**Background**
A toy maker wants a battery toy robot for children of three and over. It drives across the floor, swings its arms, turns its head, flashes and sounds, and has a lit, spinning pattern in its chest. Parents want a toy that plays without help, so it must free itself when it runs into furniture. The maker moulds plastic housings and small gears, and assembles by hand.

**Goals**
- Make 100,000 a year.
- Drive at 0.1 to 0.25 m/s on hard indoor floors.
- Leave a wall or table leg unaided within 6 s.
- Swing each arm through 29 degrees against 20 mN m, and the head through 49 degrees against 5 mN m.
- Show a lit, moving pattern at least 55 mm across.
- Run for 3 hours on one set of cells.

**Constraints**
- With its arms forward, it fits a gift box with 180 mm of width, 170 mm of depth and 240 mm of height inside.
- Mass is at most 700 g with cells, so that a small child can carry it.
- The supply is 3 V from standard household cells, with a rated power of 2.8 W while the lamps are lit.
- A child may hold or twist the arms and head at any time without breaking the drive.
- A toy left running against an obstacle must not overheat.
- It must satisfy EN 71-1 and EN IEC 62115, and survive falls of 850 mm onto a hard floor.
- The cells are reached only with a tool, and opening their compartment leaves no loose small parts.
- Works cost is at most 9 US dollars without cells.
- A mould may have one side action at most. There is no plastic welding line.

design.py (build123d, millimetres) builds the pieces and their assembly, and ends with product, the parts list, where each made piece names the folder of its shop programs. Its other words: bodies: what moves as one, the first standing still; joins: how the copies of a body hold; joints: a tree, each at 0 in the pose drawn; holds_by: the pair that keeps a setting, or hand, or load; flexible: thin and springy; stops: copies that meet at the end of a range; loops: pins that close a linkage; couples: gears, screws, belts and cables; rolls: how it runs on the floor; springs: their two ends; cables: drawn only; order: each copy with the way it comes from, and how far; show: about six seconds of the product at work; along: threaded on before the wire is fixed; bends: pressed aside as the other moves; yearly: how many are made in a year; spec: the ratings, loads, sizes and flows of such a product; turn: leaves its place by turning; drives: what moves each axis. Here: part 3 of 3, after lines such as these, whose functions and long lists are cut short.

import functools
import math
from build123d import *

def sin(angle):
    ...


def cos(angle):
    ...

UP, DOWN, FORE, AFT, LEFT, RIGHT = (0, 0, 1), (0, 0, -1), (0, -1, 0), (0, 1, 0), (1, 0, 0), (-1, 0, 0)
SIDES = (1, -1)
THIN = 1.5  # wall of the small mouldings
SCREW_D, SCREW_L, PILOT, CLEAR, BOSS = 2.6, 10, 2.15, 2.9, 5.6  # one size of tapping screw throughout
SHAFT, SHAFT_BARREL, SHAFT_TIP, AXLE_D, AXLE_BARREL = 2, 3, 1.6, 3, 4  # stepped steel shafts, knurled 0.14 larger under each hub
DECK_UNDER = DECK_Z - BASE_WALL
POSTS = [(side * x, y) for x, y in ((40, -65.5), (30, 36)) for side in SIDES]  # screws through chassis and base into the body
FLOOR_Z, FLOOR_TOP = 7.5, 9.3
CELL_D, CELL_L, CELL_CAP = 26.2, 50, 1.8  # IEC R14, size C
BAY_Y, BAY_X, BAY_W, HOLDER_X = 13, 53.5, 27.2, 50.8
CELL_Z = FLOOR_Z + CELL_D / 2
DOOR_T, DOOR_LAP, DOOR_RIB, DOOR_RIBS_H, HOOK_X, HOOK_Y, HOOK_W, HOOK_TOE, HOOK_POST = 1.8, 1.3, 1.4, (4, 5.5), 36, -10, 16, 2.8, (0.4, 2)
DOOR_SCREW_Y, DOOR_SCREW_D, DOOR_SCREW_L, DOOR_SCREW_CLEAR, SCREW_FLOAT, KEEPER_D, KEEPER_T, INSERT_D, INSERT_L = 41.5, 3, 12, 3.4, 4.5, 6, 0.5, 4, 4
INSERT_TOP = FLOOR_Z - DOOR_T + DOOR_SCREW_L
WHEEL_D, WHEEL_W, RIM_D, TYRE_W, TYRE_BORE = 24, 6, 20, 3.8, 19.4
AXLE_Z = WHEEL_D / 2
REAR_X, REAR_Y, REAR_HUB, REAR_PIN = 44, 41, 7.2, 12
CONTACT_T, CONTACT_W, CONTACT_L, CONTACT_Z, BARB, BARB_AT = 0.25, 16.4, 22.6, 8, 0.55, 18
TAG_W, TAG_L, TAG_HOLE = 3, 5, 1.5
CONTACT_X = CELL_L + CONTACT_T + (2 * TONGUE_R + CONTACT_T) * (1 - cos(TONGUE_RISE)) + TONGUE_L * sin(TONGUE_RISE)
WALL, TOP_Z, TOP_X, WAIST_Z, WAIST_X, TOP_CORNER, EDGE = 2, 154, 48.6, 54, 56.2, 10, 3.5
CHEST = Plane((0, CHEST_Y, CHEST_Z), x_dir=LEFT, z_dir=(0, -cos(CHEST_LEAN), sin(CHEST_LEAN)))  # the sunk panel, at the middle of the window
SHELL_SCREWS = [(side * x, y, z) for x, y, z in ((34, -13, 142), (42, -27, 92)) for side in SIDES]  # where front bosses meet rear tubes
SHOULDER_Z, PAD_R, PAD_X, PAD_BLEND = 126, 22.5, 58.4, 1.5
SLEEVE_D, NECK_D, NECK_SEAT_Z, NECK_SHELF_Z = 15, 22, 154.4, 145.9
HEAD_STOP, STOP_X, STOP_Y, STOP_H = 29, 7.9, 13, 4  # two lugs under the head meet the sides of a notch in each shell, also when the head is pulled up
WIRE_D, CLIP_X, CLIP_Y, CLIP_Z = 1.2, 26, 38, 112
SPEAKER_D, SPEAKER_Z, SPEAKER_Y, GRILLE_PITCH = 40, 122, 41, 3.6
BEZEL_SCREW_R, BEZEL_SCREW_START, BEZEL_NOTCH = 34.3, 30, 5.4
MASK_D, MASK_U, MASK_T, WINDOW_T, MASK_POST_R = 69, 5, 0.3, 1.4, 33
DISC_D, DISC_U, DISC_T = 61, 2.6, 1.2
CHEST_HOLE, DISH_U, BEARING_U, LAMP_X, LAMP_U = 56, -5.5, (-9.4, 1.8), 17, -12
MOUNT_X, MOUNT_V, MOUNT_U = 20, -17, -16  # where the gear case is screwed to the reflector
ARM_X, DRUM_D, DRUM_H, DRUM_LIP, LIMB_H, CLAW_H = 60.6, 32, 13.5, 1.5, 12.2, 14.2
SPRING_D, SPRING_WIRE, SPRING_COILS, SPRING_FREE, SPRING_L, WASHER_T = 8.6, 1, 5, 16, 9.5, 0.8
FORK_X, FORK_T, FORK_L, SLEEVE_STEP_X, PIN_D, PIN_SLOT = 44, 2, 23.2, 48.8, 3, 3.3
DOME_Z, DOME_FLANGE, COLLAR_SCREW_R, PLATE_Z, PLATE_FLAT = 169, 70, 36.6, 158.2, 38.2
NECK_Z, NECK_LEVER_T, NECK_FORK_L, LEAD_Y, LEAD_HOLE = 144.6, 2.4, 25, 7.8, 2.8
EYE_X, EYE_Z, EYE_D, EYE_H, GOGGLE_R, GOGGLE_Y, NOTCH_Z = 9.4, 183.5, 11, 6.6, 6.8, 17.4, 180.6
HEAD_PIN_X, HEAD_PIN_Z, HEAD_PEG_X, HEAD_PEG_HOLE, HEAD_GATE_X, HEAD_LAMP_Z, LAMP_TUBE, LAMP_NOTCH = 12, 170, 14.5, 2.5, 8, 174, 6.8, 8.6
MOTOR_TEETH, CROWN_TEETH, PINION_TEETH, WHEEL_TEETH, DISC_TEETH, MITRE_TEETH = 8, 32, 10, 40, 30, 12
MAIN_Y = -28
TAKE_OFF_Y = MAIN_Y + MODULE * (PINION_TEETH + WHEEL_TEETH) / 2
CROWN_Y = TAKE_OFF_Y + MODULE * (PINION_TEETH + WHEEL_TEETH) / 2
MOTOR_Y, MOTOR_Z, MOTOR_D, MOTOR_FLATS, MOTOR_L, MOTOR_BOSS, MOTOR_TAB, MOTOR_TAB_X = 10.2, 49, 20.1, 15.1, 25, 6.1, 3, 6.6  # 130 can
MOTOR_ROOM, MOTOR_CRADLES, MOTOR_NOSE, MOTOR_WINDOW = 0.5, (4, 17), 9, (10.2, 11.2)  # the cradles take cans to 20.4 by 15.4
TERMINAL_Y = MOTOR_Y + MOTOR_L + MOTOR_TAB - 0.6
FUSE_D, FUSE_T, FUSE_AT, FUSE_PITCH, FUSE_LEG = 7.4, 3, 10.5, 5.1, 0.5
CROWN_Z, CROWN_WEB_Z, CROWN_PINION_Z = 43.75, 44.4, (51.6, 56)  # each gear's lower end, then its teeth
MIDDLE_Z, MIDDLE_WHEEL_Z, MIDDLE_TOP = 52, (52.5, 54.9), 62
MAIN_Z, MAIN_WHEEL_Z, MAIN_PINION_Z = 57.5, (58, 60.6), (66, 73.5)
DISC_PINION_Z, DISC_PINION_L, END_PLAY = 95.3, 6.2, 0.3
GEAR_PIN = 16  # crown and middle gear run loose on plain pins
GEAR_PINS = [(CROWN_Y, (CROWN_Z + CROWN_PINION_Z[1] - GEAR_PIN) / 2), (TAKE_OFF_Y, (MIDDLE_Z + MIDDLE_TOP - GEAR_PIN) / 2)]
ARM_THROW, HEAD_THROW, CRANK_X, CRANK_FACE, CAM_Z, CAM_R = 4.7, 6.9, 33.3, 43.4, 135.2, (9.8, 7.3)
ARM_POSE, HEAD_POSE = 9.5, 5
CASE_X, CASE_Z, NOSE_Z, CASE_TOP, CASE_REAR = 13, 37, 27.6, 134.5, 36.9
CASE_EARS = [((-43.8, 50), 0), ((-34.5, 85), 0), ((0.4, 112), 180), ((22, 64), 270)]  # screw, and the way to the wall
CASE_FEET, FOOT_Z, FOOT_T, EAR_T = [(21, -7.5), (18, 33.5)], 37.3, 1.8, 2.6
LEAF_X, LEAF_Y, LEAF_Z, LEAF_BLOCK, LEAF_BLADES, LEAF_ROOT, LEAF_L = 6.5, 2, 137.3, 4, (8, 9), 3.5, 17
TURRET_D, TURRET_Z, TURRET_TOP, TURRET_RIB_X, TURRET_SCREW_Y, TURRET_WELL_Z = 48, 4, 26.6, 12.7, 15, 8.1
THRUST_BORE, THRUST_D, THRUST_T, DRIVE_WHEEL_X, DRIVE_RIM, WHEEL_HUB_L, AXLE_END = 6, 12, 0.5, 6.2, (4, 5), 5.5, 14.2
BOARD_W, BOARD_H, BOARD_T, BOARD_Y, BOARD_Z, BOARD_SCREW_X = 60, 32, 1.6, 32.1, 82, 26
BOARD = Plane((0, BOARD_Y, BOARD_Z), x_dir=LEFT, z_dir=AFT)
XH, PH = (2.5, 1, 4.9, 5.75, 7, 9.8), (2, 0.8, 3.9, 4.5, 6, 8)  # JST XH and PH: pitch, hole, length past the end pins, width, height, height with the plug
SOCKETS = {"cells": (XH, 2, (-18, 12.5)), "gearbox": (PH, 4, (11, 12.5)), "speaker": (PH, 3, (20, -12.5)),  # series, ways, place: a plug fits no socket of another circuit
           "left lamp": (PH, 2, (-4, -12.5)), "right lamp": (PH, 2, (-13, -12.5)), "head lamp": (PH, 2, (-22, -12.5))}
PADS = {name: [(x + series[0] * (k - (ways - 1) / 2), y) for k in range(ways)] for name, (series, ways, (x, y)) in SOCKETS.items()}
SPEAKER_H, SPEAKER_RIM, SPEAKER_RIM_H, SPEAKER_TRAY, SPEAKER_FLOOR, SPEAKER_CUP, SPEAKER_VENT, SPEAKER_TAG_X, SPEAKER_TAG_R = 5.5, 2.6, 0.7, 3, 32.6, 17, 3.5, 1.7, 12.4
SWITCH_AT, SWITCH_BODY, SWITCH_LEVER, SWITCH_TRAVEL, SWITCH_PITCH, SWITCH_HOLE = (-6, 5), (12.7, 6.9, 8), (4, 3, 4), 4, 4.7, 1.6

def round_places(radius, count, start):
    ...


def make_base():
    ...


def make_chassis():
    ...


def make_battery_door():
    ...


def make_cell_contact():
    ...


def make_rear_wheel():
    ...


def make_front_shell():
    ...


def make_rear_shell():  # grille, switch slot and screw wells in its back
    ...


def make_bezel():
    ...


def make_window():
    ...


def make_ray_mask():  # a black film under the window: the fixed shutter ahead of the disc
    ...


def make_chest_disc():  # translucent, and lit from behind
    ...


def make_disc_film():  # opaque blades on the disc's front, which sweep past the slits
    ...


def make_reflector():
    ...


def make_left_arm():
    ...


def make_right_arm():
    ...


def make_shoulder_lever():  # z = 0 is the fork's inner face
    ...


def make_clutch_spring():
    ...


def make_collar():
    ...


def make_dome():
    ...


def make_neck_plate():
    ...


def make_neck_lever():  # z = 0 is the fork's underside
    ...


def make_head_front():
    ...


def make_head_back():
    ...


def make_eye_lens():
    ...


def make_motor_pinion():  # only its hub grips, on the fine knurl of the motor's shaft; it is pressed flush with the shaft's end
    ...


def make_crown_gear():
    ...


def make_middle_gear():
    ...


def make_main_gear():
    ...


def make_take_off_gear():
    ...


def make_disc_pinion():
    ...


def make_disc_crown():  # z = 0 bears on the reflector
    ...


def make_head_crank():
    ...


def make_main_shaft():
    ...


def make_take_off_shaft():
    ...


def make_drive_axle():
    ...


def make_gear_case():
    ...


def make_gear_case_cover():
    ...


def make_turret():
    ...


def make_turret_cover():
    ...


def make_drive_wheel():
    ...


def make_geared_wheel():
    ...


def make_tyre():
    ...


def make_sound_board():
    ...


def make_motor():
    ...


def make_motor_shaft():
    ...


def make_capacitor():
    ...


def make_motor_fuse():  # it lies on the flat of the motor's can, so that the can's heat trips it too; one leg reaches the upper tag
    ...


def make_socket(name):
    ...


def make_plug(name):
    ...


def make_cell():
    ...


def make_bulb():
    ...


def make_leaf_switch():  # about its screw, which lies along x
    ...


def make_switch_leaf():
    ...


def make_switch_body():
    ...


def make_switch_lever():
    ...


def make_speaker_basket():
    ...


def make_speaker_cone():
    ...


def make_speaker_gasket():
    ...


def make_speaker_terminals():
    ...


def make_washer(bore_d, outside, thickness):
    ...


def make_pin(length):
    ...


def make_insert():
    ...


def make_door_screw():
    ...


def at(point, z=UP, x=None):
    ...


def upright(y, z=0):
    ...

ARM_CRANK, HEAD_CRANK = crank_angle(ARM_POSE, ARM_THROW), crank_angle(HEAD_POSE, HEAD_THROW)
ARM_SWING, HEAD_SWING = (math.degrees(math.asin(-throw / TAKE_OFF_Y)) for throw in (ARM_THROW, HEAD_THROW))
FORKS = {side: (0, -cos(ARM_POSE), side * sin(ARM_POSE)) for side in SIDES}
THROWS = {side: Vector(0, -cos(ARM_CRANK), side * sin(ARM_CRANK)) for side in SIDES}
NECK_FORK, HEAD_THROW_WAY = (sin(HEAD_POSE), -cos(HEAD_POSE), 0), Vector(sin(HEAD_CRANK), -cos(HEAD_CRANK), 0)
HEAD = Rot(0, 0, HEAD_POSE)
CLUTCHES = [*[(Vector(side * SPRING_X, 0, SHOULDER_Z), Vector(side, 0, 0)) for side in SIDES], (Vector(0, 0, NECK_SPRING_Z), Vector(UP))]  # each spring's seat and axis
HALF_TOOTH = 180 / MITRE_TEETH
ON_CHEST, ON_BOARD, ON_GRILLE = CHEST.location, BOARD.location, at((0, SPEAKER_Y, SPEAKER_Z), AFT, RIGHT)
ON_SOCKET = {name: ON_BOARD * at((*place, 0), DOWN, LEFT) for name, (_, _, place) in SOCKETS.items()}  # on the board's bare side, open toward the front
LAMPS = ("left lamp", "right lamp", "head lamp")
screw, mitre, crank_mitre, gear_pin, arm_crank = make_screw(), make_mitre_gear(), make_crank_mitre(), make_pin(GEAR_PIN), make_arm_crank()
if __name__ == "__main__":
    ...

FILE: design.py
    leaf, lamp_socket, lamp_plug = make_switch_leaf(), make_socket(LAMPS[0]), make_plug(LAMPS[0])
    lever, spring, washer, bulb, eye = make_shoulder_lever(), make_clutch_spring(), make_washer(3.2, 9, WASHER_T), make_bulb(), make_eye_lens()
    tyre, rear_wheel, pin, contact, cell = make_tyre(), make_rear_wheel(), make_pin(REAR_PIN), make_cell_contact(), make_cell()
    assembly = Compound(children=[
        Location() * make_chassis(),  # Chassis-1
        Location() * make_base(),  # Base-1
        Location() * make_battery_door(),  # Battery door-1
        at((0, DOOR_SCREW_Y, FLOOR_Z - DOOR_T), DOWN) * make_door_screw(),  # Door screw-1
        Pos(0, DOOR_SCREW_Y, FLOOR_Z + SCREW_FLOAT) * make_washer(DOOR_SCREW_D, KEEPER_D, KEEPER_T),  # Screw keeper-1
        Pos(0, DOOR_SCREW_Y, INSERT_TOP) * make_insert(),  # Door insert-1
        *[at((side * CONTACT_X, BAY_Y, CONTACT_Z), (-side, 0, 0), UP) * contact for side in SIDES],  # Cell contact
        *[at((x, BAY_Y, CELL_Z), LEFT) * cell for x in (0, -CELL_L)],  # Cell
        *[at((side * REAR_X, REAR_Y, AXLE_Z), LEFT) * rear_wheel for side in SIDES],  # Rear wheel
        *[at((side * REAR_X - REAR_PIN / 2, REAR_Y, AXLE_Z), LEFT) * pin for side in SIDES],  # Rear wheel pin
        *[at((x, y, DECK_UNDER - THIN), DOWN) * screw for x, y in POSTS],  # Chassis screw
        Location() * make_gear_case(),  # Gear case-1
        Location() * make_gear_case_cover(),  # Gear case cover-1
        *[at((EAR_T, y, z), LEFT) * screw for (y, z), _ in CASE_EARS],  # Case screw
        *[at((side * x, y, FOOT_Z + FOOT_T)) * screw for x, y in CASE_FEET for side in SIDES],  # Foot screw
        at((0, MOTOR_Y, MOTOR_Z), FORE, UP) * make_motor(),  # Motor-1
        at((0, MOTOR_Y, MOTOR_Z), FORE, UP) * make_motor_shaft(),  # Motor shaft-1
        at((0, MOTOR_Y + MOTOR_L + MOTOR_TAB + 1, MOTOR_Z), FORE, UP) * make_capacitor(),  # Motor capacitor-1
        Location() * make_motor_fuse(),  # Motor fuse-1
        at((0, MOTOR_Y - MOTOR_NOSE, MOTOR_Z), AFT, UP) * make_motor_pinion(),  # Motor pinion-1
        upright(CROWN_Y) * make_crown_gear(),  # Crown gear-1
        upright(TAKE_OFF_Y) * make_middle_gear(),  # Middle gear-1
        *[upright(y, z) * gear_pin for y, z in GEAR_PINS],  # Gear pin
        upright(MAIN_Y) * make_main_gear(),  # Main gear-1
        upright(MAIN_Y) * make_main_shaft(),  # Main shaft-1
        upright(MAIN_Y, DISC_PINION_Z) * make_disc_pinion(),  # Disc pinion-1
        upright(MAIN_Y, AXLE_Z) * mitre,  # Mitre gear-1
        Pos(0, MAIN_Y, 0) * make_turret(),  # Turret-1
        Pos(0, MAIN_Y, 0) * make_turret_cover(),  # Turret cover-1
        *[at((0, MAIN_Y + side * TURRET_SCREW_Y, TURRET_WELL_Z - THIN), DOWN) * screw for side in SIDES],  # Turret screw
        Pos(0, MAIN_Y, NOSE_Z - THRUST_T) * make_washer(THRUST_BORE, THRUST_D, THRUST_T),  # Thrust washer-1
        at((0, MAIN_Y, AXLE_Z), LEFT) * make_drive_axle(),  # Drive axle-1
        at((0, MAIN_Y, AXLE_Z), LEFT, (0, sin(HALF_TOOTH), cos(HALF_TOOTH))) * make_geared_wheel(),  # Geared wheel-1
        at((0, MAIN_Y, AXLE_Z), RIGHT) * make_drive_wheel(),  # Drive wheel-1
        *[at((side * (DRIVE_WHEEL_X + DRIVE_RIM[0] - TYRE_W), MAIN_Y, AXLE_Z), (side, 0, 0)) * tyre for side in SIDES],  # Tyre
        upright(TAKE_OFF_Y) * make_take_off_gear(),  # Take-off gear-1
        upright(TAKE_OFF_Y) * make_take_off_shaft(),  # Take-off shaft-1
        at((0, TAKE_OFF_Y, SHOULDER_Z), DOWN, (cos(HALF_TOOTH - ARM_CRANK), sin(HALF_TOOTH - ARM_CRANK), 0)) * mitre,  # Mitre gear-2
        *[at((0, TAKE_OFF_Y, SHOULDER_Z), (side, 0, 0), THROWS[side]) * crank_mitre for side in SIDES],  # Crank mitre
        *[at((side * CRANK_FACE, TAKE_OFF_Y, SHOULDER_Z), (side, 0, 0), THROWS[side]) * arm_crank for side in SIDES],  # Arm crank
        at((0, TAKE_OFF_Y, CAM_Z), UP, HEAD_THROW_WAY) * make_head_crank(),  # Head crank-1
        Pos(LEAF_X, LEAF_Y, LEAF_Z) * make_leaf_switch(),  # Leaf switch-1
        *[Pos(x, LEAF_Y, LEAF_Z) * leaf for x in LEAF_BLADES],  # Switch leaf
        at((LEAF_X + LEAF_BLOCK, LEAF_Y, LEAF_Z), LEFT) * screw,  # Leaf screw-1
        Location() * make_front_shell(),  # Front shell-1
        Location() * make_rear_shell(),  # Rear shell-1
        *[at((x, y + WALL, z), AFT) * screw for x, y, z in SHELL_SCREWS],  # Shell screw
        ON_CHEST * make_bezel(),  # Bezel-1
        ON_CHEST * make_window(),  # Window-1
        ON_CHEST * Pos(0, 0, MASK_U) * make_ray_mask(),  # Ray mask-1
        ON_CHEST * at((0, 0, 0), UP, AFT) * make_chest_disc(),  # Chest disc-1
        ON_CHEST * Pos(0, 0, DISC_U + DISC_T) * make_disc_film(),  # Disc film-1
        ON_CHEST * at((0, 0, BEARING_U[0] - END_PLAY / 2), DOWN, AFT) * make_disc_crown(),  # Disc crown-1
        ON_CHEST * make_reflector(),  # Reflector-1
        *[ON_CHEST * Pos(side * LAMP_X, 0, LAMP_U) * bulb for side in SIDES],  # Bulb
        *[ON_CHEST * at((x, y, -2 * WALL), DOWN) * screw for x, y in round_places(BEZEL_SCREW_R, 3, BEZEL_SCREW_START)],  # Bezel screw
        *[ON_CHEST * at((side * MOUNT_X, MOUNT_V, MOUNT_U - EAR_T), DOWN) * screw for side in SIDES],  # Reflector screw
        at((ARM_X, 0, SHOULDER_Z), LEFT, AFT) * make_left_arm(),  # Left arm-1
        at((-ARM_X, 0, SHOULDER_Z), LEFT, AFT) * Rot(0, 0, 2 * ARM_POSE) * make_right_arm(),  # Right arm-1
        *[at((side * FORK_X, 0, SHOULDER_Z), (side, 0, 0), FORKS[side]) * lever for side in SIDES],  # Shoulder lever
        *[at(seat, way) * spring for seat, way in CLUTCHES],  # Clutch spring
        *[at(seat, -way) * washer for seat, way in CLUTCHES],  # Clutch washer
        *[at(seat - way * WASHER_T, -way) * screw for seat, way in CLUTCHES],  # Clutch screw
        HEAD * make_collar(),  # Collar-1
        HEAD * make_dome(),  # Dome-1
        HEAD * make_neck_plate(),  # Neck plate-1
        *[HEAD * at((x, y, PLATE_Z), DOWN) * screw for x, y in round_places(COLLAR_SCREW_R, 3, 90)],  # Collar screw
        HEAD * Pos(0, 0, NECK_Z - NECK_LEVER_T) * make_neck_lever(),  # Neck lever-1
        HEAD * make_head_front(),  # Head front-1
        HEAD * make_head_back(),  # Head back-1
        *[HEAD * at((side * EYE_X, -GOGGLE_Y, EYE_Z), FORE) * eye for side in SIDES],  # Eye lens
        HEAD * Pos(0, LEAD_Y, HEAD_LAMP_Z) * bulb,  # Bulb-3
        ON_GRILLE * make_speaker_basket(),  # Speaker basket-1
        ON_GRILLE * make_speaker_cone(),  # Speaker cone-1
        ON_GRILLE * make_speaker_gasket(),  # Speaker gasket-1
        ON_GRILLE * make_speaker_terminals(),  # Speaker terminals-1
        ON_BOARD * make_sound_board(),  # Sound board-1
        ON_BOARD * Pos(*SWITCH_AT, BOARD_T) * make_switch_body(),  # Switch body-1

        ON_BOARD * Pos(*SWITCH_AT, BOARD_T) * make_switch_lever(),  # Switch lever-1
        ON_SOCKET["cells"] * make_socket("cells"),  # Cell socket-1
        ON_SOCKET["cells"] * make_plug("cells"),  # Cell plug-1
        ON_SOCKET["gearbox"] * make_socket("gearbox"),  # Gearbox socket-1
        ON_SOCKET["gearbox"] * make_plug("gearbox"),  # Gearbox plug-1
        ON_SOCKET["speaker"] * make_socket("speaker"),  # Speaker socket-1
        ON_SOCKET["speaker"] * make_plug("speaker"),  # Speaker plug-1
        *[ON_SOCKET[name] * lamp_socket for name in LAMPS],  # Lamp socket
        *[ON_SOCKET[name] * lamp_plug for name in LAMPS],  # Lamp plug
        *[ON_BOARD * at((side * BOARD_SCREW_X, 0, 0), DOWN) * screw for side in SIDES],  # Board screw
    ])


# The product

def copies(name, count):
    return [f"{name}-{k + 1}" for k in range(count)]


def clutch(k):
    return [f"Clutch {part}-{k}" for part in ("spring", "washer", "screw")]


def made(material, finish, *names, **words):
    return {name: {"folder": name.lower().replace(" ", "_").replace("-", "_"), "material": material, "finish": finish, **words} for name in names}


def connector(name, words):
    series, ways, _ = SOCKETS[name]
    kind = {XH: "XH 3 A", PH: "PH 2 A"}[series]
    return {"bought": f"JST {kind} {words}, {ways} ways", "material": "PA6", "finish": "white plastic", "grams": round(0.06 * ways + 0.05, 2)}


def hinge(name, on, point, axis, **words):
    return {"name": name, "type": "hinge", "on": on, "moves": name, "at": list(point), "axis": list(axis), **words}


def swing(half, middle):
    return [math.floor(10 * (middle - half)) / 10, math.ceil(10 * (middle + half)) / 10]  # rounded outward, to hold the whole swing


def mesh(follows, drive, ratio, *between):
    return {"follows": follows, "drive": drive, "ratio": ratio, "between": list(between)}


def put(names, way=None, travel=30):
    step = {"put": [names] if isinstance(names, str) else names}
    return {**step, "from": list(way), "travel": travel} if way else step


def group(name, *steps):
    return {"group": name, "steps": list(steps)}


def wire(colour, *points, turning=0):
    """A stranded wire through (point, direction) pairs, of which the first few turn with the head."""
    return {"d": WIRE_D, "finish": f"{colour} plastic", "through": [["head" if k < turning else "frame", list(point), list(way)] for k, (point, way) in enumerate(points)]}


def pad(name, k):
    """Where a wire enters its plug."""
    return BOARD.from_local_coords((*PADS[name][k], -SOCKETS[name][0][-1])), AFT


def clip(side, k):
    """The way of a wire down through a clip on the rear wall."""
    return [((side * CLIP_X, CLIP_Y + (WIRE_D + 0.1) * k, CLIP_Z + rise), DOWN) for rise in (2, -2)]


HANDS = {"left": 1, "right": -1}
NORMAL, INWARD = tuple(CHEST.z_dir), tuple(-CHEST.z_dir)
TAPPING = {"bought": f"TAPPING {SCREW_D}x{SCREW_L}"}
MOTOR = {"bought": "small brushed DC motor 130, 3 V, 12000 rpm, shaft end knurled to 2.06", "material": "steel", "finish": "zinc steel"}
SWITCH = {"bought": "slide switch SPDT, 12.7 x 6.9, 4 mm travel, lever 4"}
LEAF_SWITCH = {"bought": "leaf switch, normally open, 16 V 0.5 A"}
SPEAKER = {"bought": "small loudspeaker 40 x 5.5, 8 ohm, 1 W"}
LEAD_AT = Vector(NECK_FORK) * -LEAD_Y
TAG_Z = CONTACT_Z + CONTACT_L + TAG_L - TAG_W / 2
CONNECTORS = {"Cell": ["cells"], "Gearbox": ["gearbox"], "Speaker": ["speaker"], "Lamp": LAMPS}
SOCKET_COPIES, PLUG_COPIES = ([copy for name, uses in CONNECTORS.items() for copy in copies(f"{name} {half}", len(uses))] for half in ("socket", "plug"))

product = {
    "name": "Battery toy robot with a spinning chest",
    "yearly": 100000,
    "pieces": {
        **made("ABS", "#1c2a80 plastic", "Base", "Chassis", "Battery door"),
        **made("ABS", "#f5bd0a plastic", "Front shell", "Rear shell"),
        **made("ABS", "#e5301f plastic", "Left arm", "Right arm"),
        **made("ABS", "#62c2a5 plastic", "Collar", "Neck plate"),
        **made("ABS", "#9a9a8e plastic", "Head front", "Head back"),
        **made("ABS", "#a39c88 plastic", "Bezel"),
        **made("ABS", "#16261a translucent plastic", "Chest disc"),
        **made("PA6", "#2a2a2c plastic", "Drive wheel", "Geared wheel"),
        **made("PA6", "white plastic", "Reflector"),
        **made("ABS", "#2a2a2c plastic", "Gear case", "Gear case cover", "Turret cover"),
        **made("PC", "clear", "Dome", "Window"),
        **made("PS", "#a3121a translucent plastic", "Eye lens"),
        **made("PP", "#2a2a2c plastic", "Rear wheel"),
        **made("rubber NR", "black rubber", "Tyre"),
        **made("acetal (POM)", "white plastic", "Turret", "Shoulder lever", "Neck lever", "Crown gear", "Main gear", "Mitre gear", "Disc crown"),
        **made("PA6", "#e8e2cf plastic", "Motor pinion", "Middle gear", "Take-off gear", "Disc pinion", "Crank mitre", "Arm crank", "Head crank"),
        **made("cold-heading steel C10C", "nickel", "Main shaft", "Take-off shaft", "Drive axle"),
        **made("PET", "black plastic", "Ray mask"),
        **made("PET", "#f5bd0a plastic", "Disc film"),
        **made("spring steel", "nickel", "Cell contact", flexible=True),
        **made("spring steel", "steel", "Clutch spring"),
        **made("FR4", "green", "Sound board"),
        **{f"{name} screw": TAPPING for name in ("Chassis", "Case", "Foot", "Turret", "Leaf", "Shell", "Bezel", "Reflector", "Clutch", "Collar", "Board")},
        "Door screw": {"bought": f"ISO7045 M{DOOR_SCREW_D}x{DOOR_SCREW_L}"},
        "Door insert": {"bought": f"INSERT M{DOOR_SCREW_D}x{INSERT_L}"},
        "Gear pin": {"bought": f"ISO2338 {SHAFT}x{GEAR_PIN}"},
        "Rear wheel pin": {"bought": f"ISO2338 {SHAFT}x{REAR_PIN}"},
        "Clutch washer": {"bought": "large washer ISO 7093 M3, 3.2 x 9 x 0.8", "material": "steel", "finish": "zinc steel", "grams": 0.35},
        "Screw keeper": {"bought": "nylon retaining washer for an M3 screw, 6 x 0.5", "material": "PA6", "finish": "white plastic", "grams": 0.02,
                         "threads": [{"male": False, "d": DOOR_SCREW_D, "pitch": 0.5, "from": [0, 0, 0], "to": [0, 0, KEEPER_T]}]},  # keeps the screw in the door
        "Thrust washer": {"bought": "shim ring DIN 988 6 x 12 x 0.5", "material": "steel", "finish": "steel", "grams": 0.33},
        "Motor": {**MOTOR, "grams": 16.6},
        "Motor shaft": {**MOTOR, "grams": 0.3},
        "Motor capacitor": {"bought": "ceramic disc capacitor 100 nF 50 V", "material": "ceramic", "finish": "#c98a3a plastic", "grams": 0.1},
        "Motor fuse": {"bought": "radial PTC resettable fuse 30 V, 0.9 A hold, 7.4 x 3", "material": "epoxy", "finish": "#d9b23a plastic", "grams": 0.3},
        **{f"{name} {half}": connector(uses[0], words) for name, uses in CONNECTORS.items() for half, words in (("socket", "top-entry board socket"), ("plug", "keyed crimp plug"))},
        "Cell": {"bought": "alkaline C cell R14, 1.5 V, 7 Ah", "material": "steel", "finish": "dark grey paint", "grams": 67},
        "Bulb": {"bought": "wire-ended bulb 3 V 0.3 W, 4 x 10, with sleeve", "material": "glass", "finish": "clear", "grams": 0.2},
        "Leaf switch": {**LEAF_SWITCH, "material": "PA6", "finish": "black plastic", "grams": 0.3},
        "Switch leaf": {**LEAF_SWITCH, "material": "phosphor bronze", "finish": "brass", "grams": 0.07, "flexible": True},
        "Speaker basket": {**SPEAKER, "material": "zinc steel", "finish": "zinc steel", "grams": 10.3},
        "Speaker cone": {**SPEAKER, "material": "paper or polyester film", "finish": "black", "grams": 0.32, "flexible": True},
        "Speaker gasket": {**SPEAKER, "material": "grey board", "finish": "grey", "grams": 0.18},
        "Speaker terminals": {**SPEAKER, "material": "epoxy board with solder pads", "finish": "green", "grams": 0.07},
        "Switch body": {**SWITCH, "material": "steel", "finish": "zinc steel", "grams": 1.5},
        "Switch lever": {**SWITCH, "material": "PA6", "finish": "black plastic", "grams": 0.3},
    },
    "bodies": {
        "frame": ["Chassis-1"],
        "rotor": ["Motor shaft-1", "Motor pinion-1"],
        "crown gear": ["Crown gear-1"],
        "middle gear": ["Middle gear-1"],
        "main shaft": ["Main shaft-1", "Main gear-1", "Disc pinion-1", "Mitre gear-1"],
        "turret": ["Turret-1", "Turret cover-1", *copies("Turret screw", 2), "Thrust washer-1"],
        "drive wheels": ["Drive axle-1", "Geared wheel-1", "Drive wheel-1", *copies("Tyre", 2)],
        "take-off": ["Take-off shaft-1", "Take-off gear-1", "Mitre gear-2", "Head crank-1"],
        "chest disc": ["Chest disc-1", "Disc film-1", "Disc crown-1"],
        "neck": ["Neck lever-1"],
        "head": ["Neck plate-1", *clutch(3), "Collar-1", "Dome-1", *copies("Collar screw", 3), "Head front-1", "Head back-1", *copies("Eye lens", 2), "Bulb-3"],
        "switch": ["Switch lever-1"],
        **{f"{hand} crank": [f"Arm crank-{k}", f"Crank mitre-{k}"] for k, hand in enumerate(HANDS, 1)},
        **{f"{hand} shoulder": [f"Shoulder lever-{k}"] for k, hand in enumerate(HANDS, 1)},
        **{f"{hand} arm": [f"{hand.title()} arm-1", *clutch(k)] for k, hand in enumerate(HANDS, 1)},
        **{f"{hand} rear wheel": [f"Rear wheel-{k}"] for k, hand in enumerate(HANDS, 1)},
    },
    "joins": [
        *[[*pair, "press"] for pair in (
            ("Motor pinion-1", "Motor shaft-1"), ("Main gear-1", "Main shaft-1"), ("Disc pinion-1", "Main shaft-1"), ("Mitre gear-1", "Main shaft-1"),
            ("Take-off gear-1", "Take-off shaft-1"), ("Mitre gear-2", "Take-off shaft-1"), ("Head crank-1", "Take-off shaft-1"), ("Disc crown-1", "Chest disc-1"),
            ("Crank mitre-1", "Arm crank-1"), ("Crank mitre-2", "Arm crank-2"), ("Geared wheel-1", "Drive axle-1"), ("Drive wheel-1", "Drive axle-1"),
            ("Tyre-1", "Geared wheel-1"), ("Tyre-2", "Drive wheel-1"), ("Door insert-1", "Chassis-1"), *zip(PLUG_COPIES, SOCKET_COPIES))],
        *[[*pair, "glue"] for pair in (  # cemented, but the disc's film is self-adhesive, and each bulb has only a dab of hot-melt that peels off
            ("Head front-1", "Head back-1"), ("Head front-1", "Neck plate-1"), ("Head back-1", "Neck plate-1"), ("Eye lens-1", "Head front-1"), ("Eye lens-2", "Head front-1"),
            ("Bulb-1", "Reflector-1"), ("Bulb-2", "Reflector-1"), ("Bulb-3", "Neck plate-1"), ("Speaker gasket-1", "Rear shell-1"), ("Motor fuse-1", "Motor-1"), ("Disc film-1", "Chest disc-1"))],
        ["Motor capacitor-1", "Motor-1", "solder"],
        *[[name, "Sound board-1", "solder"] for name in ("Switch body-1", *SOCKET_COPIES)],
    ],
    "joints": [
        hinge("take-off", "frame", (0, TAKE_OFF_Y, SHOULDER_Z), UP),
        hinge("main shaft", "frame", (0, MAIN_Y, MAIN_Z), UP),
        hinge("middle gear", "frame", (0, TAKE_OFF_Y, MIDDLE_Z), UP),
        hinge("crown gear", "frame", (0, CROWN_Y, CROWN_Z), UP),
        hinge("rotor", "frame", (0, MOTOR_Y, MOTOR_Z), AFT),
        hinge("chest disc", "frame", CHEST.origin, NORMAL),
        hinge("turret", "frame", (0, MAIN_Y, NOSE_Z), UP),
        hinge("drive wheels", "turret", (0, MAIN_Y, AXLE_Z), LEFT),
        hinge("neck", "frame", (0, 0, NECK_SEAT_Z), UP, range=swing(HEAD_SWING, -HEAD_POSE)),
        hinge("head", "neck", (0, 0, PLATE_Z), UP, range=swing(HEAD_STOP, -HEAD_POSE), holds_by=["Neck plate-1", "Neck lever-1"]),
        *[joint for k, (hand, side) in enumerate(HANDS.items(), 1) for joint in (
            hinge(f"{hand} crank", "frame", (side * CASE_X, TAKE_OFF_Y, SHOULDER_Z), LEFT),
            hinge(f"{hand} shoulder", "frame", (side * PAD_X, 0, SHOULDER_Z), LEFT, range=swing(ARM_SWING, side * ARM_POSE)),
            hinge(f"{hand} arm", f"{hand} shoulder", (side * ARM_X, 0, SHOULDER_Z), LEFT, holds_by=[f"{hand.title()} arm-1", f"Shoulder lever-{k}"]),  # the clutch, which slips if the arm is held
            hinge(f"{hand} rear wheel", "frame", (side * REAR_X, REAR_Y, AXLE_Z), LEFT))],
        {"name": "switch", "type": "slide", "on": "frame", "moves": "switch", "at": list(BOARD.from_local_coords((*SWITCH_AT, BOARD_T + SWITCH_BODY[2]))), "axis": list(LEFT),
         "range": [0, SWITCH_TRAVEL], "holds_by": ["Switch lever-1", "Switch body-1"]},
    ],
    "stops": [*[{"joint": "switch", "at": end, "between": ["Switch lever-1", "Switch body-1"]} for end in (0, SWITCH_TRAVEL)],
              *[{"joint": "head", "at": end, "between": ["Neck plate-1", "Rear shell-1"]} for end in swing(HEAD_STOP, -HEAD_POSE)]],
    "couples": [
        mesh("main shaft", "take-off", -WHEEL_TEETH / PINION_TEETH, "Main gear-1", "Take-off gear-1"),
        mesh("middle gear", "main shaft", -WHEEL_TEETH / PINION_TEETH, "Middle gear-1", "Main gear-1"),
        mesh("crown gear", "middle gear", -WHEEL_TEETH / PINION_TEETH, "Crown gear-1", "Middle gear-1"),
        mesh("rotor", "crown gear", CROWN_TEETH / MOTOR_TEETH, "Motor pinion-1", "Crown gear-1"),
        mesh("chest disc", "main shaft", PINION_TEETH / DISC_TEETH, "Disc crown-1", "Disc pinion-1"),
        mesh("drive wheels", "main shaft", -1, "Geared wheel-1", "Mitre gear-1"),  # a differential: the wheels turn by the turret's angle less the main shaft's
        mesh("left crank", "take-off", 1, "Crank mitre-1", "Mitre gear-2"),
        mesh("right crank", "take-off", -1, "Crank mitre-2", "Mitre gear-2"),
    ],
    "loops": [
        *[{"type": "slot", "between": [f"{hand} shoulder", f"{hand} crank"], "at": list(Vector(side * (FORK_X + FORK_T / 2), TAKE_OFF_Y, SHOULDER_Z) + THROWS[side] * ARM_THROW),
           "axis": list(LEFT), "along": list(FORKS[side])} for hand, side in HANDS.items()],
        {"type": "slot", "between": ["neck", "take-off"], "at": list(Vector(0, TAKE_OFF_Y, NECK_Z - NECK_LEVER_T / 2) + HEAD_THROW_WAY * HEAD_THROW), "axis": list(UP), "along": list(NECK_FORK)},
    ],
    "springs": [{"copy": f"Clutch spring-{k}", "from": [driven, list(seat)], "to": [lever, list(seat + way * SPRING_L)]}
                for k, driven, lever, (seat, way) in zip((1, 2, 3), ("left arm", "right arm", "head"), ("left shoulder", "right shoulder", "neck"), CLUTCHES)],
    "bends": [["Switch leaf-1", "Head crank-1"], ["Switch leaf-2", "Head crank-1"]],  # the cam bends the second leaf by way of the first
    "rolls": {"along": list(FORE), "wheels": [["drive wheels", *copies("Tyre", 2)], ["left rear wheel", "Rear wheel-1"], ["right rear wheel", "Rear wheel-2"]], "driven_by": "drive wheels"},
    # 0.7 mN m at 7700 rpm, and 2.3 at stall on the cells' sagging voltage, through 256:1 at 65%. Wheels and disc share this one drive
    "drives": [{"joint": "take-off", "by": ["Motor-1", "Motor shaft-1"], "rated": 0.116, "peak": 0.38, "speed": 180}],
    # One rail: two C cells in series, 3 V (red, black), through the board's 1.1 A resettable fuse, which guards against shorts, and its slide switch.
    # The motor (yellow, blue) draws 0.54 A at the rated load and 1.1 to 1.5 A at stall, through a fuse of its own on its can: this holds 0.69 A at 50 C, and trips at 1.1 A by 70 C.
    # The leaf switch (green) feeds three bulbs (white, 0.3 A) and the tone stage for the speaker (orange, 0.1 A): 0.94 A in all in a flash, 0.75 A rms.
    # Every lead is plugged in with the rear shell 100 behind the body, and is long enough for that; it then hangs in a loop.
    "cables": [
        wire("red", ((CONTACT_X - CONTACT_T, BAY_Y, TAG_Z), (-1, 0, 1)), ((46, BAY_Y, 37.5), (-1, 0, 1)), ((45, -24, 50), FORE), ((38, -33, 66), UP), ((30, -4, 80), (-1, 2, 0)),
             ((0, 8, 78), RIGHT), ((-14, 13, 72), (-1, 2, -1)), pad("cells", 1)),
        wire("black", ((CONTACT_T - CONTACT_X, BAY_Y, TAG_Z), (1, 0, 1)), ((-46, BAY_Y, 37.5), (1, 0, 1)), ((-45, -28, 50), FORE), ((-38, -38, 64), UP), ((-30, -8, 76), AFT), pad("cells", 0)),
        *[wire(colour, (start, (2, 1, 0)), ((18, 40, 51 - 3 * k), (2, 0, 1)), ((43 + 2 * k, 28, 57 - 2 * k), FORE), ((34, 0, 60 - 2 * k), RIGHT), ((18 + 2 * k, 10, 67), (-1, 2, 1)), pad("gearbox", 2 + k))
          for k, (colour, start) in enumerate((("yellow", ((MOTOR_FLATS + FUSE_T) / 2, TERMINAL_Y, MOTOR_Z - FUSE_PITCH / 2)), ("blue", (1, TERMINAL_Y, MOTOR_Z - MOTOR_TAB_X))))],
        *[wire("white", (CHEST.from_local_coords((side * LAMP_X + 1.6 * k - 0.8, 0, LAMP_U)), INWARD), ((side * 20 + 1.6 * k, -15, 96), DOWN), ((side * 22 + 1.6 * k, -38, 56), DOWN),
               ((side * 28 + 1.6 * k, -14, 45), AFT), ((side * 20 + 1.6 * k, 2, 70), UP), ((side * 5 + 1.6 * k - 8, 12, 92), (-side, 2, 1)), pad(f"{hand} lamp", k)) for hand, side in HANDS.items() for k in (0, 1)],
        *[wire("white", *[((LEAD_AT.X + 1.3 * k - 0.65, LEAD_AT.Y, z), DOWN) for z in (HEAD_LAMP_Z, PLATE_Z - 4)], ((1.6 * k - 3, 7.5, NECK_Z - 4), DOWN),
               ((1.6 * k - 12, 10, 116), (-1, 0, -2)), ((1.6 * k - 33, 12, 66), AFT), ((1.6 * k - 33, 26, 122), (0, 1, 2)), *clip(-1, k), ((2 * k - 26, 24, 103), FORE), ((2 * k - 24, 16, 98), DOWN), pad("head lamp", k), turning=2) for k in (0, 1)],
        *[wire("green", ((LEAF_BLADES[k], LEAF_Y + 7.5, LEAF_Z + 2.4 * k - 1.2), AFT), ((14 + 2 * k, 14, 126), DOWN), ((31 + 2 * k, 14, 68), AFT), ((32 + 2 * k, 26, 122), (0, 1, 2)), *clip(1, k),
               ((27 + 2 * k, 26, 104), (0, -2, -1)), ((12 + 2 * k, 15, 80), (-1, 0, -2)), pad("gearbox", k)) for k in (0, 1)],
        *[wire("orange", (((2 * k - 1) * SPEAKER_TAG_X, SPEAKER_Y - SPEAKER_TRAY - 1.3, SPEAKER_Z - SPEAKER_TAG_R), (1, -2, -1)), ((12 + 4 * k, 18, 103), (1, -1, -1)), pad("speaker", 2 * k)) for k in (0, 1)],
    ],
    "order": [
        group("motor", put(["Motor-1", "Motor shaft-1"]), put("Motor pinion-1", FORE), put("Motor capacitor-1", AFT), put("Motor fuse-1", LEFT)),
        group("crown gear", put("Crown gear-1"), put("Gear pin-1", UP)),
        group("middle gear", put("Middle gear-1"), put("Gear pin-2", UP)),
        group("main shaft", put("Main shaft-1"), put("Main gear-1", UP, 60), put("Disc pinion-1", UP)),
        group("geared wheel", put("Geared wheel-1"), put("Tyre-1", RIGHT)),
        group("drive wheel", put("Drive wheel-1"), put("Tyre-2", LEFT)),
        group("axle", put("Drive axle-1"), put("@geared wheel", LEFT), put("@drive wheel", RIGHT)),
        group("turret", put("Turret-1"), put("Thrust washer-1", UP), put("@main shaft", UP, 50), put("Mitre gear-1", DOWN),
              put("@axle", DOWN), put("Turret cover-1", DOWN), put(copies("Turret screw", 2), DOWN)),
        group("take-off", put("Take-off shaft-1"), put("Take-off gear-1", DOWN), put("Mitre gear-2", UP), put("Head crank-1", UP)),
        group("cover", put("Gear case cover-1"), put("Arm crank-1", LEFT, 40), put("Crank mitre-1", RIGHT)),
        group("train", put("@turret"), put("@middle gear", AFT), put("@take-off", AFT), put("@crown gear", AFT), put("@motor", UP)),
        group("gearbox", put("Gear case-1"), put("Arm crank-2", RIGHT, 40), put("Crank mitre-2", LEFT), put("@train", LEFT, 70), put("@cover", LEFT, 60),
              put(copies("Case screw", 4), LEFT), put(["Leaf switch-1", *copies("Switch leaf", 2)], LEFT), put("Leaf screw-1", LEFT)),
        group("reflector", put("Reflector-1"), put(copies("Bulb", 2), INWARD)),
        group("disc", put("Chest disc-1"), put("Disc film-1", NORMAL)),
        group("front", put("Front shell-1"), put("@reflector", INWARD, 60), put("@disc", NORMAL), put("Disc crown-1", INWARD, 60),
              *[put(name, NORMAL) for name in ("Ray mask-1", "Window-1", "Bezel-1")], put(copies("Bezel screw", 3), INWARD, 60)),
        *[group(f"{hand} arm", put(f"{hand.title()} arm-1"), *[put(name, (-side, 0, 0), 40) for name in (f"Shoulder lever-{k}", *clutch(k))])
          for k, (hand, side) in enumerate(HANDS.items(), 1)],
        group("face", put("Head back-1"), put("Head front-1", NECK_FORK), put(copies("Eye lens", 2), NECK_FORK)),
        group("head", put("Neck plate-1"), put("Bulb-3", DOWN, 40), put("@face", UP), put("Dome-1", UP, 50), put("Collar-1", UP, 60), put(copies("Collar screw", 3), DOWN),
              *[put(name, DOWN) for name in ("Neck lever-1", *clutch(3))]),
        group("board", put("Sound board-1"), put(["Switch body-1", "Switch lever-1"], AFT), put(SOCKET_COPIES, FORE)),
        group("rear", put("Rear shell-1"), put([f"Speaker {part}-1" for part in ("basket", "cone", "gasket", "terminals")], FORE, 80), put("@board", FORE, 80), put(copies("Board screw", 2), FORE, 80),
              put(PLUG_COPIES, FORE, 80)),
        *[group(f"{hand} rear wheel", put(f"Rear wheel-{k}"), put(f"Rear wheel pin-{k}", LEFT)) for k, hand in enumerate(HANDS, 1)],
        put("Chassis-1"),
        put("Door insert-1", UP, 40),
        put(copies("Cell contact", 2), DOWN, 40),
        put(["@left rear wheel", "@right rear wheel"], UP, 40),
        put("@gearbox", UP, 50),
        put(copies("Foot screw", 4), UP),
        put("Base-1", UP, 150),
        put("@front", FORE, 130),
        put(copies("Reflector screw", 2), INWARD, 80),
        *[put(f"@{hand} arm", -Vector(FORKS[side]), 140) for hand, side in HANDS.items()],
        put("@head", -Vector(NECK_FORK), 110),
        put("@rear", AFT, 100),
        put(copies("Shell screw", 4), AFT, 90),
        put(copies("Chassis screw", 4), DOWN, 50),
        put("Cell-1", DOWN, 40),
        put("Cell-2", DOWN, 40),
        put("Screw keeper-1", DOWN),  # the screw goes through it, and carries it from then on: backed out, it hangs clear of the insert while the door swings
        {"put": ["Battery door-1"], "turn": {"at": [0, HOOK_Y, FLOOR_TOP], "axis": list(RIGHT), "angle": 12}, "path": [[0, HOOK_TOE + 0.4, 0], [0, 0, -20]]},
        put("Door screw-1", DOWN),
    ],
    "show": [
        {"move": {"switch": SWITCH_TRAVEL}, "seconds": 0.4},
        {"light": True, "seconds": 0.2},
        {"move": {"take-off": 360}, "seconds": 2.5, "steady": True},
        {"move": {"turret": 360}, "seconds": 0.7},
        {"move": {"take-off": 720}, "seconds": 2.5, "steady": True},
    ],
    "spec": {
        "size": [160, 140, 210],
        "grams": 640,
        "volts": 3,
        "watts": 2.8,  # at the rated load, with the bulbs lit
        "run_hours": 3,
        "work": [{"drive": "take-off", "by": "motor", "out": out, "travel": 2 * half, "newtons": torque, "rated": 116}
                 for out, half, torque in (("left shoulder", 14.5, 20), ("right shoulder", 14.5, 20), ("neck", 24.5, 5))],
    },
}
